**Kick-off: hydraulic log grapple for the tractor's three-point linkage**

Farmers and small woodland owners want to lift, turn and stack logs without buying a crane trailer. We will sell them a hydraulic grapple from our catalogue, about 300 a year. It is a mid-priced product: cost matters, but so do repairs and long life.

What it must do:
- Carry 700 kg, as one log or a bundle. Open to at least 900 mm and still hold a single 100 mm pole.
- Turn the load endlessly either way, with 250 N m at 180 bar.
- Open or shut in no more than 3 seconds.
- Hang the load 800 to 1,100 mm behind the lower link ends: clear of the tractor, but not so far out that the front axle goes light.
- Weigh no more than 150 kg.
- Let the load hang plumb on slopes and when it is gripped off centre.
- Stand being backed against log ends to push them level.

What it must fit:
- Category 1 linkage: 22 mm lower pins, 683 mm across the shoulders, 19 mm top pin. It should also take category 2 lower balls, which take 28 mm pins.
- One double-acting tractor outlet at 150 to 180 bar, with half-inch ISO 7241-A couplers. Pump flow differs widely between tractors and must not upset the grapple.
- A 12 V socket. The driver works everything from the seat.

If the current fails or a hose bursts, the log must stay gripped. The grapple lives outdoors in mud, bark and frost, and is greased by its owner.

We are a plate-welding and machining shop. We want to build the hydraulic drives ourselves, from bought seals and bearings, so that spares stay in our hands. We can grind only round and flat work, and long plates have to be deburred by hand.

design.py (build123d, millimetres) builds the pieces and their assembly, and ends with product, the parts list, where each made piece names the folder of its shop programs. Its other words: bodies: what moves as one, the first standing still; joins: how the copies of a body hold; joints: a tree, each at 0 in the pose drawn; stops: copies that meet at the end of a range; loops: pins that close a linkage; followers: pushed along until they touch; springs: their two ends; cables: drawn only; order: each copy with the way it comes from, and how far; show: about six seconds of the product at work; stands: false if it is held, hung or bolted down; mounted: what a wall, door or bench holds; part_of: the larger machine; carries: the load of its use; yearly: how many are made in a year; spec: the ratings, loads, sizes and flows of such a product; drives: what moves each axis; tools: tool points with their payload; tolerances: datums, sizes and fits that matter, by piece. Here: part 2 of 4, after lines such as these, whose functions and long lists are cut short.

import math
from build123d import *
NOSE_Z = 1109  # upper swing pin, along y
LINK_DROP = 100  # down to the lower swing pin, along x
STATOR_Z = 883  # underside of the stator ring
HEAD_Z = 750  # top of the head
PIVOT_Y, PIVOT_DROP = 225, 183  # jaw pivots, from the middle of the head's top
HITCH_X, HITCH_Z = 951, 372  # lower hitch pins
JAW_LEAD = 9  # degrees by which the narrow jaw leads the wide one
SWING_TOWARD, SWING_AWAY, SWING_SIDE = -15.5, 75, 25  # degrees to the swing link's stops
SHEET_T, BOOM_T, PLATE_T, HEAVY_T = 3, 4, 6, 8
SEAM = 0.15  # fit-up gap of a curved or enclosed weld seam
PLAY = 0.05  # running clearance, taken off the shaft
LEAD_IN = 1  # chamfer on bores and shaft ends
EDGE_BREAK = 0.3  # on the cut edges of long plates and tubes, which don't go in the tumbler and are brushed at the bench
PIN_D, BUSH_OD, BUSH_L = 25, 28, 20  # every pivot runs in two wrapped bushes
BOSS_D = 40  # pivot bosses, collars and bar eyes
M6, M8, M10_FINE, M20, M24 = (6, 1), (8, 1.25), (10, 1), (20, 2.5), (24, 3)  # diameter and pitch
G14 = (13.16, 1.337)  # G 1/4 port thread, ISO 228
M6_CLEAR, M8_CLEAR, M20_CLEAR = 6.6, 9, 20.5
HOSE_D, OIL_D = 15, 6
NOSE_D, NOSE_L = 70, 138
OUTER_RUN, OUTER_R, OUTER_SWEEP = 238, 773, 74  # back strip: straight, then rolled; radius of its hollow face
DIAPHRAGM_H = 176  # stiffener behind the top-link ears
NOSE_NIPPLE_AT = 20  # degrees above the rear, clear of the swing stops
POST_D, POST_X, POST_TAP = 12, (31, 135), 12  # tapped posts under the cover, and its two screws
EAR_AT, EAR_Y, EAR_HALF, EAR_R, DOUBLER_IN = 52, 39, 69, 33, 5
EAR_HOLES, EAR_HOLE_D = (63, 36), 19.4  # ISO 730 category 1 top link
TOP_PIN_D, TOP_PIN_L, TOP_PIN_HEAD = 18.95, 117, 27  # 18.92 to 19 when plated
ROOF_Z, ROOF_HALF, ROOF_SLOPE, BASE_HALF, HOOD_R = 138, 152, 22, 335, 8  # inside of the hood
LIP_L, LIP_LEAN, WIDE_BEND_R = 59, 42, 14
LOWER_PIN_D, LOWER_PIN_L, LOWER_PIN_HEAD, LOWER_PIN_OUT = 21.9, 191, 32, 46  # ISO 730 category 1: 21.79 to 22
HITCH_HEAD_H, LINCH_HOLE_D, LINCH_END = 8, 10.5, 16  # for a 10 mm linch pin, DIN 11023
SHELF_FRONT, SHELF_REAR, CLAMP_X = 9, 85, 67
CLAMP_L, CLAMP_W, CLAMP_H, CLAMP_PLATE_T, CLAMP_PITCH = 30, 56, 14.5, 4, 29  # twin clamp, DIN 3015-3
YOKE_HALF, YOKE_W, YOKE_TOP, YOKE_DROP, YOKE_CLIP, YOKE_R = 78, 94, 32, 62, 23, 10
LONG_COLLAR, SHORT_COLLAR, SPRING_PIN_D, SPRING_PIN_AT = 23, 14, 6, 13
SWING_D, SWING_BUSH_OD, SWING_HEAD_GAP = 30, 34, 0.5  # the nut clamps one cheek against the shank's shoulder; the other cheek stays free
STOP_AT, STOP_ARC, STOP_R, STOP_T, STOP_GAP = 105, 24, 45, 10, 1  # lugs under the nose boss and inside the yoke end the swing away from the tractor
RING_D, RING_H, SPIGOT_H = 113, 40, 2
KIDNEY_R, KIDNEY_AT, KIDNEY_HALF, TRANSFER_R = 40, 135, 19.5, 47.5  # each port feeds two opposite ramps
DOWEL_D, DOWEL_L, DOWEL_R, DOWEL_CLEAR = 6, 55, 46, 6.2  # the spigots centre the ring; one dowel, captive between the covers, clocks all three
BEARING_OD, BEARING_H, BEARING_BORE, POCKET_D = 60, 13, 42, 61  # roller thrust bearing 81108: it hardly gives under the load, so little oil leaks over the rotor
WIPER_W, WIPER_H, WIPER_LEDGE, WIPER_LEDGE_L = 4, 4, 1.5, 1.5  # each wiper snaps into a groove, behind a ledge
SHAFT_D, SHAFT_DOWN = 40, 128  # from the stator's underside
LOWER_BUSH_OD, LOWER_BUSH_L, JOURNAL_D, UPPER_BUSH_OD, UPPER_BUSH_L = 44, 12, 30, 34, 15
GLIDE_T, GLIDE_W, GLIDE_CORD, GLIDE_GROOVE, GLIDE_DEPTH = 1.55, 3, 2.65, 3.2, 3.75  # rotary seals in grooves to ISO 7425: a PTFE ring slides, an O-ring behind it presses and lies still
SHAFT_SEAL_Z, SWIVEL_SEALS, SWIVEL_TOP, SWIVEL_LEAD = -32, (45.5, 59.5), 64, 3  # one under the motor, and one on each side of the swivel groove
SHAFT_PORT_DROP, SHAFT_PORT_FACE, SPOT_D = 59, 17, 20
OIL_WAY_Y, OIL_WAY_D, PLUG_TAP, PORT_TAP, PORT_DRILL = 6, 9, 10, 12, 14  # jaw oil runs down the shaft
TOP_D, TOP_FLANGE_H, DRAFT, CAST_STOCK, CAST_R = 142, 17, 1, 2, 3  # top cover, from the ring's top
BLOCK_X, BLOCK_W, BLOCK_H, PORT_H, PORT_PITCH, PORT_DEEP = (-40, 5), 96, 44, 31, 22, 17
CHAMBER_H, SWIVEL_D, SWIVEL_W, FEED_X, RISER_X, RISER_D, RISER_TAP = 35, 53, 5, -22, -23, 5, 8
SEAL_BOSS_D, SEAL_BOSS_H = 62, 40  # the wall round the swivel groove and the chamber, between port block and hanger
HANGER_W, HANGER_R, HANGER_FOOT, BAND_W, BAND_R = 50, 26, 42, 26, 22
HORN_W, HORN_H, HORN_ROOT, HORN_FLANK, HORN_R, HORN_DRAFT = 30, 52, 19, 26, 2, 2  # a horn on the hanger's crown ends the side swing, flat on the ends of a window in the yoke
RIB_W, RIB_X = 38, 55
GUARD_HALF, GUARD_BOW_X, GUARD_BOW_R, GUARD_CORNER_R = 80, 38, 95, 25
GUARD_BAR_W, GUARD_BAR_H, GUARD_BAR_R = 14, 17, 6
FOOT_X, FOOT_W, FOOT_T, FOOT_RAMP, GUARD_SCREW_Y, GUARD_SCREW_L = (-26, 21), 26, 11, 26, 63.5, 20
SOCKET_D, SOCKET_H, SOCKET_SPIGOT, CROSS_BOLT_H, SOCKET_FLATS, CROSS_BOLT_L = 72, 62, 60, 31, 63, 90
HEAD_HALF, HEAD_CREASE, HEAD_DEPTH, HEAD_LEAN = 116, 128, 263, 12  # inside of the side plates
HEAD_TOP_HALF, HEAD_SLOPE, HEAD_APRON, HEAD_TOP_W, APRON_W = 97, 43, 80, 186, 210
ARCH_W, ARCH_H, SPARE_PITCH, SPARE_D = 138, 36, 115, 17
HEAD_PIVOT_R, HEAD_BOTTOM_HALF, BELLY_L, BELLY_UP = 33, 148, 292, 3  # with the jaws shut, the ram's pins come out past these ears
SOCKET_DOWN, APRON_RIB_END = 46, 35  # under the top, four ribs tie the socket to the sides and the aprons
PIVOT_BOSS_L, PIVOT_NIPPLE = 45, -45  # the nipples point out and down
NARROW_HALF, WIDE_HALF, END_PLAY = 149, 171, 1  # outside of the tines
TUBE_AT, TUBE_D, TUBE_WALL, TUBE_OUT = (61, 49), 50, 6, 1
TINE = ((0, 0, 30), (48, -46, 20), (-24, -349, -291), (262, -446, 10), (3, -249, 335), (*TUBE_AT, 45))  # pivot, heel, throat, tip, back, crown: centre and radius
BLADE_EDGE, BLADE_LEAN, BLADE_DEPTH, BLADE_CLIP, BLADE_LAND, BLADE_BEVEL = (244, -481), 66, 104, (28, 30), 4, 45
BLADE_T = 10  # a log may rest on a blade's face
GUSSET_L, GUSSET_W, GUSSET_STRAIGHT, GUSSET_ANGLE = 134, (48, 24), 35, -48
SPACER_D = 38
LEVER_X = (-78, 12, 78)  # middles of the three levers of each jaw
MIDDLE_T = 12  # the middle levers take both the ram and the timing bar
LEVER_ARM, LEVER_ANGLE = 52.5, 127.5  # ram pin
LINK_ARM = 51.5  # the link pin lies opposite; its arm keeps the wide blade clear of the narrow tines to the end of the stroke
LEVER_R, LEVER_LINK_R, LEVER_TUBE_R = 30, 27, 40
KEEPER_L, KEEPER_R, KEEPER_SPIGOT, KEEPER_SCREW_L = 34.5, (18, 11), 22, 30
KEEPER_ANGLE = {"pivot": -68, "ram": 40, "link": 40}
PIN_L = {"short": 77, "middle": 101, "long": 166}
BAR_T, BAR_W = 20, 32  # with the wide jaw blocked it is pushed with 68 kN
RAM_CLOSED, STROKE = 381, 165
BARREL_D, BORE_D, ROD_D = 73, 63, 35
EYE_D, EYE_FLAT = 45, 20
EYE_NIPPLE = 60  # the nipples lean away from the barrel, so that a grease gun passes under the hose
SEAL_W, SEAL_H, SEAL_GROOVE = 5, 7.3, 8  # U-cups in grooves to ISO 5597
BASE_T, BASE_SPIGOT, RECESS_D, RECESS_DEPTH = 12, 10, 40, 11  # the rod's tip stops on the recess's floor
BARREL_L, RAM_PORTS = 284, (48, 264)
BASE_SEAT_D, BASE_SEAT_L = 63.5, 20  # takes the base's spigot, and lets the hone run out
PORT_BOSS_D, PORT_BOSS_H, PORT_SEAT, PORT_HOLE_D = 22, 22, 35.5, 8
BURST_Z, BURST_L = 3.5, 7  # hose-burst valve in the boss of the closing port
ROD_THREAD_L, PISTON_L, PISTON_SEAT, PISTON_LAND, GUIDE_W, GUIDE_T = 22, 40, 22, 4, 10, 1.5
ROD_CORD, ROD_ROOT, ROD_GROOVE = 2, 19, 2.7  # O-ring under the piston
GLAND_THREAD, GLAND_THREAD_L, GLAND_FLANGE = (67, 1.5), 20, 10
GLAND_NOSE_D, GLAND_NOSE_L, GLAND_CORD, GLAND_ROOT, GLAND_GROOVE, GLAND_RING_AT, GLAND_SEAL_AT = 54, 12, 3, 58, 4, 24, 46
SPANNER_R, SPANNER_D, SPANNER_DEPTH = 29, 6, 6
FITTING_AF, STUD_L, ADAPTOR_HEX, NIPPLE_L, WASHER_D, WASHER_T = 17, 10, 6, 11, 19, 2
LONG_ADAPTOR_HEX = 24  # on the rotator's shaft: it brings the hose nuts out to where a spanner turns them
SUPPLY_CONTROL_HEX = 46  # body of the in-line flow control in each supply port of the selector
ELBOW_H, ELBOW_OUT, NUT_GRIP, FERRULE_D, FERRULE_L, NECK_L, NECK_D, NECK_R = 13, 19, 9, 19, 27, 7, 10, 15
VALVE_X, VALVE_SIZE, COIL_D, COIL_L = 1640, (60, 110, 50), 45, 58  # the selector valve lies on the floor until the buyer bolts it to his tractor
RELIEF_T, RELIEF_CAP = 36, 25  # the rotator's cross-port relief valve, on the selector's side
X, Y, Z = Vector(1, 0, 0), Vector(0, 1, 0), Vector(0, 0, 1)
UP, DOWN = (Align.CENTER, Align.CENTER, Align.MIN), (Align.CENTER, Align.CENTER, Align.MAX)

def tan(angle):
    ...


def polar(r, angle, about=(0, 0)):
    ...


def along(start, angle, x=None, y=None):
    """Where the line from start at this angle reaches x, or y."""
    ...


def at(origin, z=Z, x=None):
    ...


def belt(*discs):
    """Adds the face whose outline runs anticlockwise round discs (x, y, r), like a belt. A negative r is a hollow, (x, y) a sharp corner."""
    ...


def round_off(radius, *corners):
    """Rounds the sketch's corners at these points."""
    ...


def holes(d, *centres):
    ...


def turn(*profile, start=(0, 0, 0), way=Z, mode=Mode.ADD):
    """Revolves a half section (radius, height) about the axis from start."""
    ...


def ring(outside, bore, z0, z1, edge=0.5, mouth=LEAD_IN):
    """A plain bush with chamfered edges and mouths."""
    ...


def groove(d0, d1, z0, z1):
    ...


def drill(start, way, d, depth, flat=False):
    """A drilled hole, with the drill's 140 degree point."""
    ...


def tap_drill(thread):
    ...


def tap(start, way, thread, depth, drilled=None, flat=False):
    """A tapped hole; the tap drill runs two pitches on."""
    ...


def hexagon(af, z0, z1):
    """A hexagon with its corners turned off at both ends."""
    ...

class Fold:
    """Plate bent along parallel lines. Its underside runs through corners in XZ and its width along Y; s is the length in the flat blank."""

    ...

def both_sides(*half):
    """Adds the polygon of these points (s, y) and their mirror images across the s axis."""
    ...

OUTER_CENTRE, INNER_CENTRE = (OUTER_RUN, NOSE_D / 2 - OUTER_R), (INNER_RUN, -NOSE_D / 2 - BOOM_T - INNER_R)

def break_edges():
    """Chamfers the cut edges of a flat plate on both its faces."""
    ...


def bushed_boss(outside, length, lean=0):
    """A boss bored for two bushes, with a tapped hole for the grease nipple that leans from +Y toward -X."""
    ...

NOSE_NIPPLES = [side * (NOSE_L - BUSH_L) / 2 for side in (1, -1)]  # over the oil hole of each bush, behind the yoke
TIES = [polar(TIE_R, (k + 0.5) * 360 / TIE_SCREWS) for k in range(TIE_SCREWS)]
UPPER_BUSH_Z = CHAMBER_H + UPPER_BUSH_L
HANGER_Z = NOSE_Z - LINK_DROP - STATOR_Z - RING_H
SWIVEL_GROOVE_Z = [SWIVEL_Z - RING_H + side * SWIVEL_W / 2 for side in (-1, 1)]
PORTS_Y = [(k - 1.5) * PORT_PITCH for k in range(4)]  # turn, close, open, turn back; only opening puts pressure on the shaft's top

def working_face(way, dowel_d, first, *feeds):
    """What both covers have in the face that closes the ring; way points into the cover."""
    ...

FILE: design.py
def top_cover_casting():
    """As cast, with stock under the flange, on the port face and on both faces of the hanger."""
    base, rise = -SPIGOT_H - CAST_STOCK, HANGER_Z - TOP_FLANGE_H
    lean, tip = rise * tan(DRAFT), HANGER_Z + HANGER_R + 1
    with BuildPart() as hanger:
        with BuildSketch(Plane.YZ):
            belt((-HANGER_R - lean, TOP_FLANGE_H), (HANGER_R + lean, TOP_FLANGE_H), (0, HANGER_Z, HANGER_R))
        extrude(amount=HANGER_W, both=True)
        with BuildSketch(Plane.XZ):  # two rims with a sunk band between them
            for side in (1, -1):
                out, inside, slope = HANGER_W / 2 + CAST_STOCK, BAND_W / 2, (tip - TOP_FLANGE_H) * tan(DRAFT)
                Polygon(*[(side * x, z) for x, z in ((inside - slope / 2, TOP_FLANGE_H), (out + slope / 2, TOP_FLANGE_H), (out - slope / 2, tip), (inside + slope / 2, tip))][::side], align=None)
        extrude(amount=2 * HANGER_R, both=True, mode=Mode.INTERSECT)
        with BuildSketch(Plane.YZ):
            belt((-BAND_R - lean, TOP_FLANGE_H), (BAND_R + lean, TOP_FLANGE_H), (0, HANGER_Z, BAND_R))
        extrude(amount=BAND_W / 2 + 2, both=True)
        fillet([e for e in hanger.edges(Select.NEW) if e.center().Z > TOP_FLANGE_H + 1], CAST_R * 0.7)
    with BuildPart() as horn:
        flank = polar(HORN_FLANK, SWING_SIDE, (0, HANGER_Z))  # at the stop, this flank stands upright
        knee, crown = along(flank, 90 + SWING_SIDE, x=HORN_ROOT), along(flank, 90 + SWING_SIDE, y=HANGER_Z + HORN_H)
        with BuildSketch(Plane.YZ):
            Polygon((-HORN_ROOT - 1, HANGER_Z), (HORN_ROOT + 1, HANGER_Z), knee, crown, (-crown[0], crown[1]), (-knee[0], knee[1]), align=None)
            fillet(vertices().group_by(Axis.Y)[-1], HORN_R)
        extrude(amount=HORN_W, both=True)
        with BuildSketch(Plane.XZ):
            with Locations((0, HANGER_Z)):
                Trapezoid(HORN_W, HORN_H + 1, 90 - HORN_DRAFT, align=(Align.CENTER, Align.MIN))
        extrude(amount=HANGER_R, both=True, mode=Mode.INTERSECT)
    with BuildPart() as rib:
        with BuildSketch(Plane.XY.offset(TOP_FLANGE_H)):
            Rectangle(RIB_X, RIB_W, align=(Align.MIN, Align.CENTER))
        extrude(amount=BLOCK_H - TOP_FLANGE_H, taper=DRAFT)
        split(bisect_by=Plane((RIB_X - 1, 0, TOP_FLANGE_H), z_dir=(1, 0, 1)), keep=Keep.BOTTOM)
    with BuildPart() as casting:
        with BuildSketch(Plane.XY.offset(base)):
            Circle(TOP_D / 2)
        extrude(amount=TOP_FLANGE_H - base, taper=DRAFT)
        fillet(casting.edges().filter_by(GeomType.CIRCLE).sort_by(Axis.Z)[-1], CAST_R / 2)
        with BuildSketch(Plane.XY.offset(TOP_FLANGE_H)):
            with Locations(((sum(BLOCK_X) - CAST_STOCK) / 2, 0)):
                RectangleRounded(BLOCK_X[1] - BLOCK_X[0] + CAST_STOCK, BLOCK_W, CAST_R)
        extrude(amount=BLOCK_H - TOP_FLANGE_H, taper=DRAFT)
        with BuildSketch(Plane.XY.offset(TOP_FLANGE_H)):
            Circle(SEAL_BOSS_D / 2)
        extrude(amount=SEAL_BOSS_H - TOP_FLANGE_H, taper=DRAFT)
        add([hanger.part, horn.part, rib.part])
        flange = casting.faces().filter_by(Plane.XY).group_by(Axis.Z)[1][0]
        fillet(flange.inner_wires()[0].edges(), CAST_R * 0.8)
    return casting.part


PORT_LEDGE = TOP_FLANGE_H + CAST_R  # the port face is milled from here up
RIM_R = TOP_D / 2 - CAST_STOCK * tan(DRAFT) - 0.5  # the flange's faced rim is chamfered from here out
DOME_Z = UPPER_BUSH_Z + 3  # the bore's roof, over the shaft


def top_cover_turned():
    r, bore, seat, dome = RING_D / 2, SHAFT_D / 2, UPPER_BUSH_OD / 2, JOURNAL_D / 2 + 0.5
    with BuildPart() as cover:
        add(top_cover_casting())
        with Locations((0, 0, -SPIGOT_H)):
            Cylinder(TOP_D, 2 * CAST_STOCK, align=DOWN, mode=Mode.SUBTRACT)
        turn((0, -SPIGOT_H), (r + 0.5, -SPIGOT_H), (r, 0.5 - SPIGOT_H), (r, 0), (bore + LEAD_IN, 0), (bore, SWIVEL_LEAD), (bore, CHAMBER_H), (seat + 0.5, CHAMBER_H), (seat, CHAMBER_H + 0.5),
             (seat, UPPER_BUSH_Z), (dome, UPPER_BUSH_Z), (dome, DOME_Z), (0, DOME_Z), mode=Mode.SUBTRACT)
        low, high = SWIVEL_GROOVE_Z  # the upper seal passes over both its edges
        turn((0, low - LEAD_IN), (bore, low - LEAD_IN), (bore + LEAD_IN, low), (SWIVEL_D / 2, low), (SWIVEL_D / 2, high), (bore + LEAD_IN, high), (bore, high + LEAD_IN), (0, high + LEAD_IN), mode=Mode.SUBTRACT)
    return cover.part


def make_top_cover():
    with BuildPart() as cover:
        add(top_cover_turned())
        with Locations((BLOCK_X[0], 0, PORT_LEDGE), (-HANGER_W / 2, 0, HANGER_FOOT), Location((HANGER_W / 2, 0, HANGER_FOOT), (0, 0, 180))):
            Box(TOP_D, TOP_D, TOP_D, align=(Align.MAX, Align.CENTER, Align.MIN), mode=Mode.SUBTRACT)
        turn((RIM_R, -SPIGOT_H), (RIM_R + SPIGOT_H, -SPIGOT_H), (RIM_R + SPIGOT_H, 0), mode=Mode.SUBTRACT)
        working_face(1, DOWEL_CLEAR, KIDNEY_AT, 360 - KIDNEY_AT)  # a kidney at each feed, so that no vane can shut it
        for tie in TIES:
            drill((*tie, -SPIGOT_H), Z, M8[0], SPIGOT_H + PORT_LEDGE)  # tapped through
        for y in PORTS_Y:
            tap((BLOCK_X[0], y, PORT_H), X, G14, PORT_TAP, PORT_DEEP)
        for y in (PORTS_Y[0], PORTS_Y[3]):  # the motor's ports lead down to two ramps
            drill((FEED_X, y, 0), Z, OIL_D, PORT_H)
        tap((RISER_X, PORTS_Y[1], 0), Z, M6, RISER_TAP, PORT_H)  # into the swivel groove; plugged from below
        drill((BLOCK_X[0], PORTS_Y[2], PORT_H), X, OIL_D, -BLOCK_X[0] - SHAFT_D / 4)  # into the chamber over the upper seal
        for side in (1, -1):
            tap((0, side * GUARD_SCREW_Y, TOP_FLANGE_H), -Z, M6, GUARD_SCREW_L - FOOT_T + 2)
        a, end = SWING_BUSH_OD / 2, HANGER_W / 2
        turn((0, -end), (a + LEAD_IN, -end), (a, LEAD_IN - end), (a, end - LEAD_IN), (a + LEAD_IN, end), (0, end), start=(0, 0, HANGER_Z), way=X, mode=Mode.SUBTRACT)
        drill((0, -BAND_R - 1, HANGER_Z), Y, M6[0], BAND_R - SWING_BUSH_OD / 4, flat=True)
    return cover.part


GUARD_LOW = TOP_FLANGE_H - SPIGOT_H - GUARD_BAR_H
GUARD_CORNER = (GUARD_BOW_X + math.sqrt((GUARD_BOW_R - GUARD_CORNER_R) ** 2 - (GUARD_HALF - GUARD_CORNER_R) ** 2), GUARD_HALF - GUARD_CORNER_R)


def make_loop_guard():
    (x0, x1), (cx, cy), top = FOOT_X, GUARD_CORNER, TOP_FLANGE_H + FOOT_T
    with BuildPart() as guard:
        with BuildSketch(Plane.XY.offset(GUARD_LOW)):
            belt((x1, -GUARD_HALF), (cx, -cy, GUARD_CORNER_R), (GUARD_BOW_X, 0, GUARD_BOW_R), (cx, cy, GUARD_CORNER_R), (x1, GUARD_HALF), (x1, GUARD_HALF - GUARD_BAR_W),
                 (cx, cy, GUARD_BAR_W - GUARD_CORNER_R), (GUARD_BOW_X, 0, GUARD_BAR_W - GUARD_BOW_R), (cx, -cy, GUARD_BAR_W - GUARD_CORNER_R), (x1, GUARD_BAR_W - GUARD_HALF))
        extrude(amount=GUARD_BAR_H)
        fillet([e for e in guard.edges() if e.center().X > x1 + 1 and e.bounding_box().size.Z < 1], GUARD_BAR_R)
        for hand in (1, -1):
            with BuildSketch(Plane.XZ.offset(-hand * GUARD_HALF)):
                Polygon((x0, top), (x0, TOP_FLANGE_H - 2), (x0 + GUARD_BAR_H, GUARD_LOW), (x1, GUARD_LOW), (x1, top), align=None)
            extrude(amount=FOOT_W, dir=Y * -hand)
            with BuildSketch(Plane.XZ.offset(-hand * GUARD_HALF)):
                Polygon((x1, top), (x1, GUARD_LOW), (x1 + FOOT_RAMP, GUARD_LOW), (x1 + FOOT_RAMP, GUARD_LOW + GUARD_BAR_H), align=None)
            extrude(amount=GUARD_BAR_W, dir=Y * -hand)
            drill((0, hand * GUARD_SCREW_Y, top), -Z, M6_CLEAR, FOOT_T)
        with BuildSketch(Plane.XZ):  # the feet hook over the flange
            belt((0, GUARD_LOW - 1), (TOP_D / 2 + 1, GUARD_LOW - 1), (TOP_D / 2, TOP_FLANGE_H - 1, 1), (0, TOP_FLANGE_H))
        revolve(axis=Axis.Z, mode=Mode.SUBTRACT)
    return guard.part


# ================================================================ Head
HEAD_TOP_KNEE = (HEAD_TOP_HALF, -PLATE_T)
APRON_END = polar(HEAD_APRON, -HEAD_SLOPE, HEAD_TOP_KNEE)
HEAD_TOP_FOLD = Fold(PLATE_T, [(-APRON_END[0], APRON_END[1]), (-HEAD_TOP_HALF, -PLATE_T), HEAD_TOP_KNEE, APRON_END], [WIDE_BEND_R] * 2)
HEAD_TOP_EDGE = along((HEAD_HALF, -HEAD_CREASE), 90 + HEAD_LEAN, y=-PLATE_T)[0]
HEAD_SIDE_TOP = -PLATE_T - (HEAD_TOP_W / 2 - HEAD_TOP_EDGE) * tan(HEAD_LEAN) / (1 + tan(HEAD_LEAN) ** 2)  # the top lies on the side's leaning edge
HEAD_SIDE_FOLD = Fold(PLATE_T, [along((HEAD_HALF, -HEAD_CREASE), 90 + HEAD_LEAN, y=HEAD_SIDE_TOP), (HEAD_HALF, -HEAD_CREASE), (HEAD_HALF, -HEAD_DEPTH)], [WIDE_BEND_R])
PIVOT_BOSS_X = LEVER_X[2] + HEAVY_T / 2 + END_PLAY + PIVOT_BOSS_L / 2


def head_side_blank():
    s, pivot = HEAD_SIDE_FOLD.marks, HEAD_SIDE_FOLD.s(1, z=-PIVOT_DROP)
    crease = HEAD_TOP_HALF + (HEAD_SIDE_TOP - HEAD_SIDE_FOLD.flats[0][2].from_local_coords((s[1], 0, 0)).Z) / tan(HEAD_SLOPE)
    half = [(0, HEAD_TOP_HALF), (s[1], crease), (s[2], crease), (pivot, PIVOT_Y, HEAD_PIVOT_R), (s[3], HEAD_BOTTOM_HALF)]
    with BuildSketch() as blank:
        belt(*[(p[0], -p[1], *p[2:]) for p in half], *half[::-1])
        round_off(WIDE_BEND_R + 2, *[(p[0], side * p[1]) for p in (half[0], half[-1]) for side in (1, -1)])
        holes(BOSS_D + 2 * SEAM, (pivot, PIVOT_Y), (pivot, -PIVOT_Y))
    return blank.sketch


def make_head_side():
    with BuildPart() as side:
        HEAD_SIDE_FOLD.bend(head_side_blank(), EDGE_BREAK)
    return side.part


def head_top_blank():
    s, middle = HEAD_TOP_FOLD.marks, HEAD_TOP_FOLD.length / 2
    arch = (ARCH_W ** 2 / 4 + ARCH_H ** 2) / (2 * ARCH_H)
    with BuildSketch() as blank:
        both_sides((0, APRON_W / 2), (s[1], HEAD_TOP_W / 2), (s[4], HEAD_TOP_W / 2), (s[5], APRON_W / 2))
        holes(2 * arch, (ARCH_H - arch, 0), (s[5] + arch - ARCH_H, 0))
        holes(SOCKET_SPIGOT + 2 * SEAM, (middle, 0))
        holes(SPARE_D, *[(middle + a * SPARE_PITCH / 2, b * SPARE_PITCH / 2) for a in (1, -1) for b in (1, -1)])  # for a flange rotator
    return blank.sketch


def make_head_top():
    with BuildPart() as top:
        HEAD_TOP_FOLD.bend(head_top_blank(), EDGE_BREAK)
    return top.part


def make_side_rib():
    """From the socket's spigot to a side plate, in the head's x and z."""
    root, knee = SOCKET_SPIGOT / 2, (HEAD_HALF - SEAM, -HEAD_CREASE)
    with BuildPart() as rib:
        with BuildSketch():
            Polygon((root, -SOCKET_DOWN), along(knee, 90 + HEAD_LEAN, y=-SOCKET_DOWN), along(knee, 90 + HEAD_LEAN, y=-PLATE_T), (root, -PLATE_T), align=None)
            chamfer(vertices().group_by(Axis.Y)[-1], PLATE_T)  # over the welds that it crosses
        extrude(amount=HEAVY_T)
    return rib.part


def make_apron_rib():
    """From the socket's spigot to an apron, in the head's y and z."""
    root, bend = SOCKET_SPIGOT / 2, (HEAD_TOP_HALF - WIDE_BEND_R * tan(HEAD_SLOPE / 2), -PLATE_T - WIDE_BEND_R)
    with BuildPart() as rib:
        with BuildSketch():
            belt((root, -SOCKET_DOWN), polar(APRON_RIB_END, -HEAD_SLOPE, (HEAD_TOP_HALF - SEAM, -PLATE_T)), (*bend, WIDE_BEND_R - SEAM), (root + PLATE_T, -PLATE_T), (root, -2 * PLATE_T))
        extrude(amount=HEAVY_T)
    return rib.part


def make_belly_plate():
    with BuildPart() as plate:
        with BuildSketch():
            Rectangle(2 * HEAD_HALF, BELLY_L)
        extrude(amount=PLATE_T)
    return plate.part


def make_pivot_boss():
    with BuildPart() as boss:
        bushed_boss(BOSS_D, PIVOT_BOSS_L)
    return boss.part


def make_shaft_socket():
    bore, r, spigot, low = SHAFT_D / 2, SOCKET_D / 2, SOCKET_SPIGOT / 2, -SOCKET_DOWN
    with BuildPart() as socket:
        turn((bore + LEAD_IN, low), (spigot - 1, low), (spigot, low + 1), (spigot, 0), (r, 0), (r, SOCKET_H - 1), (r - 1, SOCKET_H), (bore + LEAD_IN, SOCKET_H), (bore, SOCKET_H - LEAD_IN), (bore, low + LEAD_IN))
        drill((0, r, CROSS_BOLT_H), -Y, M20_CLEAR, SOCKET_D)
        for side in (1, -1):  # seats for the bolt's head and nut
            drill((0, side * SOCKET_FLATS / 2, CROSS_BOLT_H), Y * side, SHAFT_D, r, flat=True)
    return socket.part


# ================================================================ Jaws
RAM_PIN, LINK_PIN = polar(LEVER_ARM, LEVER_ANGLE), polar(-LINK_ARM, LEVER_ANGLE)
SPACER_X = PIVOT_BOSS_X + PIVOT_BOSS_L / 2 + END_PLAY
FORKS = [(LEVER_X[0] + HEAVY_T / 2, LEVER_X[1] - MIDDLE_T / 2), (LEVER_X[1] + MIDDLE_T / 2, LEVER_X[2] - HEAVY_T / 2)]  # between the levers
RAM_X, BAR_X = [(a + b) / 2 for a, b in FORKS]
RAM_EYE_L, BAR_EYE_L = [b - a - 2 * END_PLAY for a, b in FORKS]
NARROW, WIDE = -1, 1
JAW_HALF = {NARROW: NARROW_HALF, WIDE: WIDE_HALF}


def in_jaw(jaw, point=(0, 0), x=0, angle=0, way=None):
    """A place in a jaw: point and angle in its plane, x along the pivot; Z points along way x."""
    pivot = at((0, jaw * PIVOT_Y, HEAD_Z - PIVOT_DROP), X * jaw, Y * jaw) * Rot(0, 0, -JAW_LEAD if jaw == NARROW else 0)
    return pivot * at((*point, jaw * x), Z * jaw * (way or jaw), polar(1, angle))


BAR_ENDS = in_jaw(NARROW, LINK_PIN, BAR_X).position, in_jaw(WIDE, RAM_PIN, BAR_X).position
BAR_L = (BAR_ENDS[1] - BAR_ENDS[0]).length


def jaw_plate(outline, pins, keepers, t=HEAVY_T):
    """A tine or lever: on the cross tube, with reamed pin holes and the holes of the keepers' screws."""
    with BuildPart() as plate:
        with BuildSketch():
            belt(*outline)
            holes(TUBE_D + 2 * SEAM, TUBE_AT)
            holes(PIN_D, *pins)
            for pin, kind in keepers:
                holes(M8_CLEAR, polar(KEEPER_L, KEEPER_ANGLE[kind], pin))
        extrude(amount=t)
    return plate.part


def make_jaw_tine():
    return jaw_plate(TINE, [(0, 0)], [((0, 0), "pivot")])


def lever(ends, pins, keepers, t=HEAVY_T):
    return jaw_plate([(*TUBE_AT, LEVER_TUBE_R), *[(*end, LEVER_LINK_R if end is LINK_PIN else LEVER_R) for end in ends]], pins, keepers, t)


def make_ram_lever():
    return lever([RAM_PIN, (0, 0)], [RAM_PIN, (0, 0)], [(RAM_PIN, "ram")])


def make_middle_lever():
    return lever([RAM_PIN, (0, 0)], [RAM_PIN, (0, 0)], [], MIDDLE_T)


def make_twin_lever():
    return lever([RAM_PIN, LINK_PIN], [RAM_PIN, (0, 0), LINK_PIN], [(RAM_PIN, "ram"), (LINK_PIN, "link")], MIDDLE_T)


def make_link_lever():
    return lever([(0, 0), LINK_PIN], [(0, 0), LINK_PIN], [])


def jaw_tube(jaw):
    with BuildPart() as tube:
        with BuildSketch():
            Circle(TUBE_D / 2)
            holes(TUBE_D - 2 * TUBE_WALL, (0, 0))
        extrude(amount=JAW_HALF[jaw] + TUBE_OUT, both=True)
        chamfer(tube.edges().filter_by(GeomType.CIRCLE), EDGE_BREAK)
    return tube.part


def make_narrow_jaw_tube():
    return jaw_tube(NARROW)


def make_wide_jaw_tube():
    return jaw_tube(WIDE)


def blade_blank(jaw):
    half, (cx, cy) = JAW_HALF[jaw] - HEAVY_T, BLADE_CLIP
    with BuildSketch() as blank:
        Polygon((cx - half, 0), (half - cx, 0), (half, cy), (half, BLADE_DEPTH), (-half, BLADE_DEPTH), (-half, cy), align=None)
    return blank.sketch


def jaw_blade(jaw):
    with BuildPart() as blade:
        extrude(blade_blank(jaw), BLADE_T)
        split(bisect_by=Plane((0, 0, BLADE_LAND), z_dir=(0, *polar(1, 90 + BLADE_BEVEL))), keep=Keep.BOTTOM)  # the edge that slips under the log
    return blade.part


def make_narrow_jaw_blade():
    return jaw_blade(NARROW)


def make_wide_jaw_blade():
    return jaw_blade(WIDE)


def make_jaw_gusset():
    with BuildPart() as gusset:
        with BuildSketch():
            Polygon((0, 0), (GUSSET_L, 0), (GUSSET_L, GUSSET_W[1]), (GUSSET_STRAIGHT, GUSSET_W[0]), (0, GUSSET_W[0]), align=None)
        extrude(amount=PLATE_T)
    return gusset.part


def spacer(jaw):
    with BuildPart() as bush:
        ring(SPACER_D, PIN_D, 0, JAW_HALF[jaw] - HEAVY_T - SPACER_X, mouth=0.5)
    return bush.part


def make_short_spacer():
    return spacer(NARROW)


def make_long_spacer():
    return spacer(WIDE)


def grapple_pin(length):
    """From the shoulder under its keeper."""
    r, spigot, top = (PIN_D - PLAY) / 2, KEEPER_SPIGOT / 2, PLATE_T + 1
    with BuildPart() as pin:
        turn((0, -length), (r - 1, -length), (r, 2 - length), (r, 0), (spigot, 0), (spigot, top - 1), (spigot - 1, top), (0, top))
    return pin.part


def make_short_pin():
    return grapple_pin(PIN_L["short"])


def make_middle_pin():
    return grapple_pin(PIN_L["middle"])


def make_long_pin():
    return grapple_pin(PIN_L["long"])


def make_pin_keeper():
    with BuildPart() as keeper:
        with BuildSketch():
            belt((0, 0, KEEPER_R[0]), (KEEPER_L, 0, KEEPER_R[1]))
            holes(KEEPER_SPIGOT + 2 * SEAM, (0, 0))
            holes(M8_CLEAR, (KEEPER_L, 0))
        extrude(amount=PLATE_T)
    return keeper.part


def timing_bar_blank():
    with BuildSketch() as blank:
        with Locations((BAR_L / 2, 0)):
            Rectangle(BAR_L - BOSS_D * 0.7, BAR_W)
        holes(BOSS_D + 2 * SEAM, (0, 0), (BAR_L, 0))
    return blank.sketch


def make_timing_bar():
    with BuildPart() as bar:
        extrude(timing_bar_blank(), BAR_T)
        break_edges()
    return bar.part


def make_bar_eye():
    with BuildPart() as eye:
        bushed_boss(BOSS_D, BAR_EYE_L)
    return eye.part


# ================================================================ Ram
RAM_ENDS = in_jaw(NARROW, RAM_PIN, RAM_X).position, in_jaw(WIDE, RAM_PIN, RAM_X).position
RAM_WAY = (RAM_ENDS[1] - RAM_ENDS[0]).normalized()
RAM_OUT = (RAM_ENDS[1] - RAM_ENDS[0]).length - RAM_CLOSED
BARREL_S = EYE_FLAT + BASE_T
ROD_S = BARREL_S + BASE_SPIGOT - RECESS_DEPTH
ROD_CORE = ROD_D - 2 * PLAY  # under 0.025 of hard chrome
ROD_L = RAM_CLOSED - EYE_FLAT - ROD_S
GLAND_S = ROD_S + ROD_THREAD_L + PISTON_L + STROKE  # its nose stops the piston
GLAND_L = BARREL_S + BARREL_L - GLAND_S  # up to its flange
ROD_WIPER_Z = GLAND_L + GLAND_FLANGE - WIPER_LEDGE_L - WIPER_H
RELIEF_W = 3  # run-out of the gland's thread
CUP_GROOVES = [PISTON_LAND, PISTON_L - PISTON_LAND - SEAL_GROOVE]


def make_ram_eye():
    with BuildPart() as eye:
        bushed_boss(EYE_D, RAM_EYE_L, EYE_NIPPLE)
        split(bisect_by=Plane.YZ.offset(EYE_FLAT), keep=Keep.BOTTOM)
    return eye.part


def make_ram_base():
    r, spigot, top = BARREL_D / 2, (BASE_SEAT_D - 2 * SEAM) / 2, BASE_T + BASE_SPIGOT
    with BuildPart() as base:
        turn((0, 0), (r - 4, 0), (r, 4), (r, BASE_T - 2), (r - 2, BASE_T), (spigot, BASE_T), (spigot, top - 1), (spigot - 1, top), (RECESS_D / 2, top), (RECESS_D / 2, top - RECESS_DEPTH), (0, top - RECESS_DEPTH))
    return base.part


def ram_barrel_turned():
    r, bore, thread, mouth = BARREL_D / 2, BORE_D / 2, GLAND_THREAD[0] / 2, BARREL_L - GLAND_THREAD_L - RELIEF_W
    with BuildPart() as barrel:
        turn((BASE_SEAT_D / 2, 0), (r - 2, 0), (r, 2), (r, BARREL_L - 0.5), (r - 0.5, BARREL_L), (thread, BARREL_L), (thread, mouth), (tap_drill(GLAND_THREAD) / 2, mouth), (bore, mouth - 4),
             (bore, BASE_SEAT_L + 1), (BASE_SEAT_D / 2, BASE_SEAT_L))
    return barrel.part


def make_ram_barrel():
    with BuildPart() as barrel:
        add(ram_barrel_turned())
        for s in RAM_PORTS:
            drill((PORT_SEAT, 0, s - BARREL_S), X, PORT_BOSS_D + 1, BARREL_D, flat=True)
            drill((PORT_SEAT, 0, s - BARREL_S), -X, PORT_HOLE_D, BORE_D / 4)
    return barrel.part


def make_port_boss():
    with BuildPart() as boss:
        Cylinder(PORT_BOSS_D / 2, PORT_BOSS_H, align=UP)
        chamfer(boss.edges().filter_by(GeomType.CIRCLE), 0.5)
        groove(0, G14[0], 0, PORT_BOSS_H)
    return boss.part


def make_piston_rod():
    """From the tip of its thread."""
    r, seat, thread, shoulder = ROD_CORE / 2, (PISTON_SEAT - PLAY) / 2, M20[0] / 2, ROD_THREAD_L + PISTON_L
    neck = ROD_THREAD_L + 2 * M20[1]
    with BuildPart() as rod:
        turn((0, 0), (thread - 2, 0), (thread, 2), (thread, ROD_THREAD_L), (thread - 1.75, ROD_THREAD_L), (thread - 1.75, neck), (seat - 1, neck), (seat, neck + 2), (seat, shoulder),
             (r - 1.5, shoulder), (r, shoulder + 4), (r, ROD_L - 4), (r - 4, ROD_L), (0, ROD_L))
        groove(ROD_ROOT, ROD_D, shoulder - (PISTON_L + ROD_GROOVE) / 2, shoulder - (PISTON_L - ROD_GROOVE) / 2)
    return rod.part


def make_piston():
    with BuildPart() as piston:
        ring(BORE_D - 0.3, PISTON_SEAT, 0, PISTON_L, mouth=0.5)
        for z in CUP_GROOVES:
            groove(BORE_D - 2 * SEAL_W, BORE_D, z, z + SEAL_GROOVE)
        groove(BORE_D - 2 * GUIDE_T, BORE_D, (PISTON_L - GUIDE_W) / 2, (PISTON_L + GUIDE_W) / 2)
    return piston.part

def gland_turned():
    """From its nose."""
    bore, body, thread, r, top = ROD_D / 2, (BORE_D - PLAY) / 2, GLAND_THREAD[0] / 2, BARREL_D / 2, GLAND_L + GLAND_FLANGE
    start, ledge = GLAND_L - GLAND_THREAD_L, bore + WIPER_W - WIPER_LEDGE
    with BuildPart() as gland:
        turn((bore + LEAD_IN, 0), (GLAND_NOSE_D / 2, 0), (GLAND_NOSE_D / 2, GLAND_NOSE_L), (body - 1, GLAND_NOSE_L), (body, GLAND_NOSE_L + 2), (body, start), (thread - 1, start), (thread, start + 1),
             (thread, GLAND_L), (r, GLAND_L), (r, top - 1), (r - 1, top), (ledge, top), (ledge, top - WIPER_LEDGE_L), (bore, top - WIPER_LEDGE_L), (bore, LEAD_IN))
        groove(0, ROD_D + 2 * WIPER_W, ROD_WIPER_Z, ROD_WIPER_Z + WIPER_H)
        groove(GLAND_ROOT, BORE_D, GLAND_RING_AT - GLAND_GROOVE / 2, GLAND_RING_AT + GLAND_GROOVE / 2)
        groove(GLAND_THREAD[0] - 2.4, GLAND_THREAD[0], GLAND_L - RELIEF_W, GLAND_L)
        groove(0, ROD_D + 2 * SEAL_W, GLAND_SEAL_AT, GLAND_SEAL_AT + SEAL_GROOVE)
    return gland.part


def make_gland():
    with BuildPart() as gland:
        add(gland_turned())
        for side in (1, -1):
            drill((0, side * SPANNER_R, GLAND_L + GLAND_FLANGE), -Z, SPANNER_D, SPANNER_DEPTH)
    return gland.part


# ================================================================ Bought parts
def shank(d, length):
    turn((0, 0), (d / 2, 0), (d / 2, 0.075 * d - length), (0.425 * d, -length), (0, -length))


def hex_socket(af, top, depth):
    with BuildSketch(Plane.XY.offset(top)) as socket:
        RegularPolygon(af / 2, 6, major_radius=False)
    extrude(socket.sketch, -depth, mode=Mode.SUBTRACT)


def make_hex_screw(d, length, af, head):
    with BuildPart() as screw:
        shank(d, length)
        hexagon(af, 0, head)
    return screw.part


def make_cap_screw(d, length, head_d, key):
    with BuildPart() as screw:
        shank(d, length)
        turn((0, 0), (head_d / 2, 0), (head_d / 2, 0.9 * d), (head_d / 2 - 0.1 * d, d), (0, d))
        hex_socket(key, d, 0.55 * d)
    return screw.part


def make_cover_screw():
    with BuildPart() as screw:
        with BuildSketch(Plane.XZ):
            with BuildLine():
                Polyline((2.1, 3.3), (0, 3.3), (0, 0), (5.25, 0), (5.25, 0.5))
                RadiusArc((5.25, 0.5), (2.1, 3.3), -6)
            make_face()
        revolve(axis=Axis.Z)
        shank(M6[0], POST_TAP)
        hex_socket(4, 3.3, 2)
    return screw.part


def make_plug(d, length):
    with BuildPart() as plug:
        shank(d, length)
        hex_socket(d / 2, 0, 0.4 * d)
    return plug.part


def make_nut(d, af, height, collar=0):
    with BuildPart() as nut:
        hexagon(af, 0, height)
        if collar:
            turn((0, height), (0.47 * af, height), (0.47 * af, collar - 0.1 * af), (0.4 * af, collar), (0, collar))
        groove(0, d, 0, max(height, collar))
    return nut.part


def make_dowel():
    with BuildPart() as dowel:
        Cylinder(DOWEL_D / 2, DOWEL_L, align=UP)
        chamfer(dowel.edges().filter_by(GeomType.CIRCLE), 0.6)
    return dowel.part


def make_spring_pin():
    with BuildPart() as pin:
        ring(SPRING_PIN_D, SPRING_PIN_D - 2.4, -BOSS_D, 0, mouth=0.1)
        with Locations((0, -SPRING_PIN_D / 2, -BOSS_D / 2)):
            Box(0.7, SPRING_PIN_D, BOSS_D, mode=Mode.SUBTRACT)
    return pin.part


def make_bush(bore=PIN_D, outside=BUSH_OD, length=BUSH_L, greased=True):
    """About its middle; the oil hole faces +Y and the joint -Y."""
    with BuildPart() as bush:
        ring(outside, bore, -length / 2, length / 2, mouth=0.3)
        if greased:
            drill((0, 0, 0), Y, 4, outside)
        with Locations((0, -outside / 2, 0)):
            Box(0.3, outside, length, mode=Mode.SUBTRACT)
    return bush.part


NIPPLE_THREAD_L = 5.5


def make_grease_nipple():
    with BuildPart() as nipple:
        shank(M6[0], NIPPLE_THREAD_L)
        hexagon(7, 0, 3)
        turn((0, 3), (3, 3), (2.45, 4.4), (2.45, 5.8), (3.25, 6.8), (3.25, 7.9), (1.6, 10.5), (0, 10.5))
        drill((0, 0, -NIPPLE_THREAD_L), Z, 2.5, 8.5)
    return nipple.part


LINCH_D, LINCH_L, LINCH_HEAD, LINCH_HINGE, LINCH_RING, LINCH_WIRE = 10, 46, (10, 12, 24), 8, (48, 46), 2.5


def make_linch_pin():
    with BuildPart() as pin:
        Box(*LINCH_HEAD, align=UP)
        chamfer(pin.edges().group_by(Axis.Z)[-1], 1.5)
        turn((0, -LINCH_L), (LINCH_D / 4, -LINCH_L), (LINCH_D / 2, 6 - LINCH_L), (LINCH_D / 2, 0), (0, 0))
        drill((-LINCH_D, 0, LINCH_HINGE), X, LINCH_WIRE, 2 * LINCH_D)
    return pin.part


def make_linch_clip():
    """The spring bow, snapped shut over the end of the hitch pin, which points to +Y."""
    half, down = LINCH_RING[0] / 2, LINCH_RING[1]
    lean = math.asin((LINCH_D + LINCH_WIRE + 0.1) / 2 / down)
    with BuildPart() as clip:
        with BuildLine(Plane((0, 0, LINCH_HINGE), X, (0, -math.cos(lean), -math.sin(lean)))) as path:
            FilletPolyline((0.5, 0), (0.7 * half, 0), (half, -down), (-half, -down), (-0.7 * half, 0), (-0.5, 0), radius=3 * LINCH_WIRE)
        with BuildSketch(Plane((0.5, 0, LINCH_HINGE), z_dir=X)):
            Circle(LINCH_WIRE / 2)
        sweep(path=path.wires()[0])
    return clip.part


ROLLER_D, ROLLER_L, ROLLERS, ROLLER_R = 6, 5.5, 18, (SHAFT_D + BEARING_OD) / 4


def make_bearing_washer(bore, outside):
    with BuildPart() as washer:
        ring(outside, bore, 0, (BEARING_H - ROLLER_D) / 2, mouth=0.6)
    return washer.part


def make_bearing_seat():
    # the housing washer; the rollers and their cage, which go round at half speed, are drawn with it
    with BuildPart() as seat:
        with Locations((0, 0, BEARING_H / 2 - 0.02)):
            Cylinder(ROLLER_R + 0.75 * ROLLER_L, ROLLER_D / 2)
            Cylinder(ROLLER_R - 0.75 * ROLLER_L, BEARING_H, mode=Mode.SUBTRACT)
            with PolarLocations(ROLLER_R, ROLLERS):
                Cylinder(ROLLER_D / 2, ROLLER_L, rotation=(0, 90, 0))
        add(make_bearing_washer(BEARING_BORE, BEARING_OD))
    return seat.part


def make_o_ring(bore, cord):
    with BuildPart() as seal:
        Torus((bore + cord) / 2, cord / 2)
    return seal.part


def make_glide_ring(bore):
    """It is stretched or folded into its groove, and then sized."""
    with BuildPart() as seal:
        ring(bore + 2 * GLIDE_T, bore, -GLIDE_W / 2, GLIDE_W / 2, edge=0.2, mouth=0.2)
    return seal.part


LIP, WIPER_LIP = 0.45, 0.5  # how far each lip stands out before fitting: a cup is squeezed by 15%
WIPER_PRESS = 0.2  # a wiper's rim is this much larger than its groove


def make_cup_seal(bore):
    """A U-cup on its heel, open toward +Z."""
    a, b, middle = bore / 2, bore / 2 + SEAL_W, (bore + SEAL_W) / 2
    with BuildPart() as seal:
        turn((a + 0.1, 0), (b - 0.1, 0), (b - 0.1, 0.5 * SEAL_H), (b + LIP, 0.85 * SEAL_H), (b - 0.6, SEAL_H), (middle + 1, SEAL_H), (middle, 0.55 * SEAL_H), (middle - 1, SEAL_H),
             (a + 0.6, SEAL_H), (a - LIP, 0.85 * SEAL_H), (a + 0.1, 0.5 * SEAL_H))
    return seal.part


def make_wiper(bore):
    a, b = bore / 2, (bore + WIPER_PRESS) / 2 + WIPER_W
    with BuildPart() as wiper:
        turn((a + 1, 0), (b, 0), (b, WIPER_H), (a + 2, WIPER_H), (a + 0.6, WIPER_H + 3), (a - WIPER_LIP, WIPER_H + 2), (a + 1, WIPER_H - 1))
    return wiper.part


def make_guide_ring():
    with BuildPart() as guide:
        ring(BORE_D - PLAY, BORE_D - 2 * GUIDE_T, 0.1 - GUIDE_W / 2, GUIDE_W / 2 - 0.1, edge=0.3, mouth=0.3)
        with Locations((0, BORE_D / 2, 0)):
            Box(2, BORE_D / 2, GUIDE_W, mode=Mode.SUBTRACT)
    return guide.part


SEAT_Z, LONG_SEAT_Z, SUPPLY_SEAT_Z = [WASHER_T + hexagon_l + NIPPLE_L for hexagon_l in (ADAPTOR_HEX, LONG_ADAPTOR_HEX, SUPPLY_CONTROL_HEX)]


def make_adaptor(seat=SEAT_Z):
    """From the face of its captive sealing washer."""
    with BuildPart() as adaptor:
        shank(G14[0], STUD_L)
        Cylinder(WASHER_D / 2, WASHER_T, align=UP)
        hexagon(FITTING_AF, WASHER_T, seat - NIPPLE_L)
        Cylinder(G14[0] / 2, seat, align=UP)
        groove(0, OIL_D, -STUD_L, seat)
    return adaptor.part


def make_burst_valve():
    """A rush of oil from the ram, which lies toward -Z, throws its disc against the four holes."""
    with BuildPart() as valve:
        turn((0, -2), (4.75, -2), (4.75, -1), (1.5, -1), (1.5, 0), (G14[0] / 2, 0), (G14[0] / 2, BURST_L), (1.5, BURST_L), (1.5, BURST_L + 5), (0, BURST_L + 5))
        for k in range(4):
            drill((*polar(3.25, 90 * k), 0), Z, 2.5, BURST_L, flat=True)
    return valve.part


def make_elbow():
    """Its outlet points to +X."""
    with BuildPart() as elbow:
        shank(G14[0], NIPPLE_L)
        hexagon(FITTING_AF, 0, ADAPTOR_HEX - 1)
        turn((0, 0), (7.5, 0), (7.5, ELBOW_H + 5), (4.5, ELBOW_H + 8), (0, ELBOW_H + 8))
        turn((0, 0), (G14[0] / 2, 0), (G14[0] / 2, ELBOW_OUT), (0, ELBOW_OUT), start=(0, 0, ELBOW_H), way=X)
        drill((0, 0, -NIPPLE_L), Z, OIL_D + 1, NIPPLE_L + ELBOW_H + OIL_D / 2 + 0.5)
        drill((0, 0, ELBOW_H), X, OIL_D, ELBOW_OUT)
    return elbow.part


def hose_tail(angle):
    """Where the ferrule of a hose end starts, from its seat; a bent neck turns toward +X."""
    if not angle:
        return Pos(0, 0, NECK_L)
    x, z = polar(NECK_R, 180 - angle, (NECK_R, NECK_L))
    return Pos(x, 0, z) * Rot(0, angle, 0) * Pos(0, 0, 3)


def make_hose_end(angle=0):
    tail, r = hose_tail(angle), FERRULE_D / 2
    with BuildPart() as end:
        hexagon(FITTING_AF, -NUT_GRIP, 4)
        groove(0, G14[0], -NUT_GRIP, 0)
        with BuildLine() as neck:
            Line((0, 0, 0), (0, 0, NECK_L))
            if angle:
                bend = TangentArc((0, 0, NECK_L), (tail * Pos(0, 0, -3)).position, tangent=Z)
                Line(bend @ 1, tail.position)
        with BuildSketch():
            Circle(NECK_D / 2)
        sweep(path=neck.wires()[0])
        turn((0, 0), (r - 2, 0), (r, 2), (r, FERRULE_L - 1), (r - 1, FERRULE_L), (0, FERRULE_L), start=tail.position, way=tail.z_axis.direction)
        with BuildSketch():
            Circle(OIL_D / 2)
        sweep(path=neck.wires()[0], mode=Mode.SUBTRACT)
        drill(tail.position, tail.z_axis.direction, OIL_D, FERRULE_L)
    return end.part


def make_clamp_half():
    with BuildPart() as half:
        with BuildSketch():
            RectangleRounded(CLAMP_L, CLAMP_W, 2)
            holes(M8_CLEAR, (0, 0))
        extrude(amount=CLAMP_H)
        for side in (1, -1):
            drill((-CLAMP_L, side * CLAMP_PITCH / 2, CLAMP_H), X, HOSE_D, 2 * CLAMP_L)
    return half.part


def make_clamp_plate():
    with BuildPart() as plate:
        with BuildSketch():
            RectangleRounded(CLAMP_L, CLAMP_W, 4)
            holes(M8_CLEAR, (0, 0))
        extrude(amount=CLAMP_PLATE_T)
    return plate.part


SUPPLY_Y = (-PORT_PITCH, PORT_PITCH)
JAW_PORTS = [((0, y, VALVE_SIZE[2]), -Z) for y in SUPPLY_Y]
SUPPLY_PORTS, TURN_PORTS = [[((side * VALVE_SIZE[0] / 2, y, VALVE_SIZE[2] / 2), X * -side) for y in SUPPLY_Y] for side in (1, -1)]
VALVE_PORTS = JAW_PORTS + SUPPLY_PORTS + TURN_PORTS
RELIEF_X = -(VALVE_SIZE[0] + RELIEF_T) / 2
RELIEF_PORTS = [((RELIEF_X, y, VALVE_SIZE[2]), -Z) for y in (PORTS_Y[0], PORTS_Y[3])]
COIL_AT = (0, -VALVE_SIZE[1] / 2, VALVE_SIZE[2] / 2)
VALVE_PLUG_AT, VALVE_PLUG_L = (0, COIL_AT[1] - 28, COIL_AT[2] + COIL_D / 2 + 4), 38
BLADES, BLADE_SIZE = [(-9, 0), (9, 0)], (1, 6.3, 10)  # the coil's two contacts, DIN 43650 A


def make_selector_valve():
    # the jaws' ports on top, the supply's toward +X, the rotator's toward -X; its spool isn't drawn
    (length, width, height), r = VALVE_SIZE, COIL_D / 2
    with BuildPart() as valve:
        Box(length, width, height, align=UP)
        fillet(valve.edges().filter_by(Axis.Y), 4)
        for start, way in VALVE_PORTS:
            tap(start, way, G14, PORT_TAP)
        for side in (1, -1):
            drill((side * (length / 2 - 10), side * (width / 2 - 8), 0), Z, M6_CLEAR, height)
        turn((0, 0), (r, 0), (r, COIL_L - 3), (r - 3, COIL_L), (15, COIL_L), (13, COIL_L + 24), (0, COIL_L + 24), start=COIL_AT, way=-Y)
        with Locations(VALVE_PLUG_AT):
            Box(30, 30, 12, align=DOWN)
            with Locations(*BLADES):
                Box(*BLADE_SIZE, align=UP)
    return valve.part


def make_relief_valve():
    # two hollow bolts hold it on the selector's ports, and its own ports are on top; its cartridges and galleries aren't drawn
    _, width, height = VALVE_SIZE
    with BuildPart() as valve:
        with Locations((RELIEF_X, 0, 0)):
            Box(RELIEF_T, width, height, align=UP)
        fillet(valve.edges().filter_by(Axis.Z), 2)
        for start, way in RELIEF_PORTS:
            tap(start, way, G14, PORT_TAP)
        for start, way in TURN_PORTS:
            drill(start, -way, G14[0] + 0.3, RELIEF_T, flat=True)
        for side in (1, -1):
            turn((0, 0), (11, 0), (11, 8), (8, 8), (8, RELIEF_CAP - 2), (6, RELIEF_CAP), (0, RELIEF_CAP), start=(RELIEF_X, side * width / 2, height / 2), way=Y * side)
    return valve.part


def make_flow_control():
    # a hollow bolt; the regulating sleeve and its spring inside aren't drawn
    length = RELIEF_T + STUD_L
    with BuildPart() as bolt:
        shank(G14[0], length)
        Cylinder(WASHER_D / 2, WASHER_T, align=UP)
        hexagon(FITTING_AF + 2, WASHER_T, WASHER_T + 8)
        drill((0, 0, -length), Z, OIL_D + 1, length - 8)
        drill((-G14[0], 0, -RELIEF_T / 2), X, 4, 2 * G14[0])
    return bolt.part


def make_supply_control():
    # the regulating sleeve and its spring inside aren't drawn
    return make_adaptor(SUPPLY_SEAT_Z)


def make_valve_plug():
    with BuildPart() as plug:
        Box(28, 28, 28, align=UP)
        fillet(plug.edges().filter_by(Axis.Z), 3)
        turn((0, 0), (8, 0), (8, VALVE_PLUG_L - 10), (9.5, VALVE_PLUG_L - 10), (9.5, VALVE_PLUG_L - 2), (7, VALVE_PLUG_L), (0, VALVE_PLUG_L), start=(0, 0, 14), way=-Y)
        with Locations(*BLADES):
            Box(BLADE_SIZE[0] - 0.04, *BLADE_SIZE[1:], align=UP, mode=Mode.SUBTRACT)  # its contacts grip the blades
    return plug.part


BUTTON_L, BUTTON_H, POWER_PLUG_D, LEAD_D = 60, 24, 24, 6
HALF_INCH = {"nose": 20.5, "reach": 28, "af": 27, "sleeve": 38, "socket": 64, "plug": 77}  # quick couplings to ISO 7241-A
QUARTER_INCH = {"nose": 11.8, "reach": 16, "af": 19, "sleeve": 26, "socket": 49, "plug": 59}  # for the rotator, so that it can't be swapped with the jaws


def make_coupler(size):
    """The male half, from its hose tail."""
    r, tip, lock = size["nose"] / 2, size["plug"], size["plug"] - 0.6 * size["reach"]
    with BuildPart() as coupler:
        turn((0, 0), (FERRULE_D / 2, 0), (FERRULE_D / 2, FERRULE_L), (r, FERRULE_L), (r, lock - 3), (0.85 * r, lock - 1), (0.85 * r, lock + 1), (r, lock + 3), (r, tip - 2), (0.8 * r, tip), (0, tip))
        hexagon(size["af"], FERRULE_L, tip - size["reach"] - 2)
        drill((0, 0, 0), Z, OIL_D, tip - 7)
    return coupler.part


def make_coupler_socket(size):
    # the female half, from the face of its stud's sealing washer; its poppet and the balls that lock the plug aren't drawn
    r, top, start = size["sleeve"] / 2, size["socket"], 0.35 * size["socket"]
    with BuildPart() as socket:
        shank(G14[0], STUD_L)
        Cylinder(WASHER_D / 2, WASHER_T, align=UP)
        hexagon(size["af"], WASHER_T, start)
        turn((0, start), (r - 1, start), (r, start + 1), (r, start + 6), (r - 2, start + 9), (r - 2, top - 9), (r, top - 6), (r, top - 1), (r - 1, top), (0, top))
        groove(0, size["nose"] + PLAY, top - size["reach"], top)
        groove(0, OIL_D, -STUD_L, top)
    return socket.part


def make_push_button():
    with BuildPart() as button:
        Box(BUTTON_H, BUTTON_L, BUTTON_H)
        fillet(button.edges(), 4)
        turn((0, 0), (8, 0), (8, BUTTON_H / 2 + 3), (6, BUTTON_H / 2 + 5), (0, BUTTON_H / 2 + 5))
    return button.part


def make_power_plug():
    r = POWER_PLUG_D / 2
    with BuildPart() as plug:
        turn((0, 0), (6, 0), (r, 20), (r, 50), (10.3, 50), (10.3, 80), (3, 82), (3, 87), (0, 87))
    return plug.part


# ================================================================ Places
NOSE, BASE, HEAD = Pos(0, 0, NOSE_Z), Pos(HITCH_X, 0, HITCH_Z), Pos(0, 0, HEAD_Z)
STATOR, TOP_COVER, SWING = Pos(0, 0, STATOR_Z), Pos(0, 0, STATOR_Z + RING_H), Pos(0, 0, NOSE_Z - LINK_DROP)
CLAMP, VALVE = BASE * Pos(CLAMP_X, 0, ROOF_Z + PLATE_T), Pos(VALVE_X, 0, 0)
RAM = at(RAM_ENDS[0], RAM_WAY, X.cross(RAM_WAY))  # Z along the rod, X up through the ports
ROD = RAM * Pos(0, 0, ROD_S + RAM_OUT)
PISTON, GLAND = ROD * Pos(0, 0, ROD_THREAD_L), RAM * Pos(0, 0, GLAND_S)
BAR = at(BAR_ENDS[0], X, BAR_ENDS[1] - BAR_ENDS[0])
FLIP = Rot(180, 0, 0)


def on_boom(angle, y=0, rise=0):
    """A place on the boom's back: X along it, Y out of it, Z toward -y."""
    x, z = polar(OUTER_R + BOOM_T + rise, 90 - angle, OUTER_CENTRE)
    return NOSE * at((x, y, z), -Y, (1, 0, -tan(angle)))


def upright(y):
    """A plate in a plane of x and z, whose far face lies at y."""
    return at((0, y, 0), -Y, X)


# Bushed bosses: place, length, distance from the axis to the nipple's seat
NOSE_BOSS = NOSE * at((0, 0, 0), Y, Z) * Rot(0, 0, -NOSE_NIPPLE_AT)
HANGER = SWING * at((0, 0, 0), X, Z)
PIVOT_BOSSES = [HEAD * at((side * PIVOT_BOSS_X, jaw * PIVOT_Y, -PIVOT_DROP), X * jaw, (0, *polar(jaw, jaw * (PIVOT_NIPPLE - 90)))) for jaw in (NARROW, WIDE) for side in (-1, 1)]
RAM_EYES = [at(RAM_ENDS[0], X, RAM_WAY), at(RAM_ENDS[1], -X, -RAM_WAY)]
BAR_EYES = [BAR, BAR * Pos(BAR_L, 0, 0)]
BOSSES = [("Nose boss-1", NOSE_BOSS, NOSE_L, NOSE_D / 2), ("Top cover-1", HANGER, HANGER_W, BAND_R + 0.1),
          *[(f"Pivot boss-{k + 1}", place, PIVOT_BOSS_L, BOSS_D / 2) for k, place in enumerate(PIVOT_BOSSES)],
          *[(f"Ram eye-{k + 1}", place * Rot(0, 0, EYE_NIPPLE), RAM_EYE_L, EYE_D / 2) for k, place in enumerate(RAM_EYES)],
          *[(f"Bar eye-{k + 1}", place, BAR_EYE_L, BOSS_D / 2) for k, place in enumerate(BAR_EYES)]]
BUSH_PAIRS = [[place * Pos(0, 0, end * (length - BUSH_L) / 2) for end in (-1, 1)] for _, place, length, _ in BOSSES]
SWING_BUSHES, BUSHES = BUSH_PAIRS[1], sum(BUSH_PAIRS[:1] + BUSH_PAIRS[2:], [])
BUSH_NAMES = [[f"Bush-{2 * k + 1}", f"Bush-{2 * k + 2}"] for k in range(len(BOSSES) - 1)]
BUSH_NAMES.insert(1, ["Swing bush-1", "Swing bush-2"])
NIPPLES = [place * at((0, seat, NOSE_NIPPLES[0] if place is NOSE_BOSS else 0), Y, X) for _, place, _, seat in BOSSES]
NIPPLES += [NOSE_BOSS * at((0, NOSE_D / 2, NOSE_NIPPLES[1]), Y, X)]
DIAPHRAGM = on_boom(EAR_AT, 0, -BOOM_T - 1 - DIAPHRAGM_H / 2) * Rot(0, 90, 0)
SWING_STOPS = [*[NOSE * upright(y) * Rot(0, 0, -STOP_AT - STOP_ARC) for y in (STOP_T - NOSE_L / 2, NOSE_L / 2)],
               *[NOSE * upright(y) * Rot(0, 0, SWING_AWAY - STOP_AT) * Pos(STOP_GAP, 0, 0) for y in (STOP_T + HEAVY_T - YOKE_HALF, YOKE_HALF - HEAVY_T)]]

# Grapple pins, each at the face under its keeper
PIN_SEATS = [*[in_jaw(NARROW, (0, 0), side * NARROW_HALF, KEEPER_ANGLE["pivot"], side) for side in (-1, 1)],
             in_jaw(NARROW, LINK_PIN, LEVER_X[1] - MIDDLE_T / 2, KEEPER_ANGLE["link"], -1),
             *[in_jaw(WIDE, (0, 0), side * WIDE_HALF, KEEPER_ANGLE["pivot"], side) for side in (-1, 1)],
             in_jaw(NARROW, RAM_PIN, LEVER_X[1] + MIDDLE_T / 2, KEEPER_ANGLE["ram"], 1),
             in_jaw(WIDE, RAM_PIN, LEVER_X[0] - HEAVY_T / 2, KEEPER_ANGLE["ram"], -1)]
PINS = ["Short pin-1", "Short pin-2", "Short pin-3", "Middle pin-1", "Middle pin-2", "Middle pin-3", "Long pin-1"]
KEEPER_GRIPS = [HEAVY_T, HEAVY_T, MIDDLE_T, HEAVY_T, HEAVY_T, MIDDLE_T, HEAVY_T]  # the plate under each keeper

# Hitch pins, with the cross hole along X
LOWER_PINS = [BASE * at((0, side * (BASE_HALF + PLATE_T + LOWER_PIN_OUT), 0), Y * side, (1, 0, tan(50))) for side in (-1, 1)]
TOP_PIN = at(on_boom(EAR_AT, EAR_Y, EAR_HOLES[0]).position, Y, (1, 0, 1))
LINCH_PINS = [place * at((d / 2, 0, LINCH_END - length), X, -Y) for place, d, length in [(p, LOWER_PIN_D, LOWER_PIN_L) for p in LOWER_PINS] + [(TOP_PIN, TOP_PIN_D, TOP_PIN_L)]]


def on_valve(ports, rise=0):
    return [VALVE * at(start, -way, Y.cross(way)) * Pos(0, 0, rise) for start, way in ports]


def plugged(sockets, size):
    return [socket * Pos(0, 0, size["socket"] - size["reach"] + size["plug"]) * FLIP for socket in sockets]


# Ports, each at its sealing face: four on the rotator, two on its shaft, and the valve's supply
PORTS = [TOP_COVER * at((BLOCK_X[0], y, PORT_H), -X, Z) for y in PORTS_Y]
SHAFT_PORTS = [STATOR * at((0, side * SHAFT_PORT_FACE, -SHAFT_PORT_DROP), Y * side, X) for side in (-1, 1)]
INLETS = on_valve(SUPPLY_PORTS)
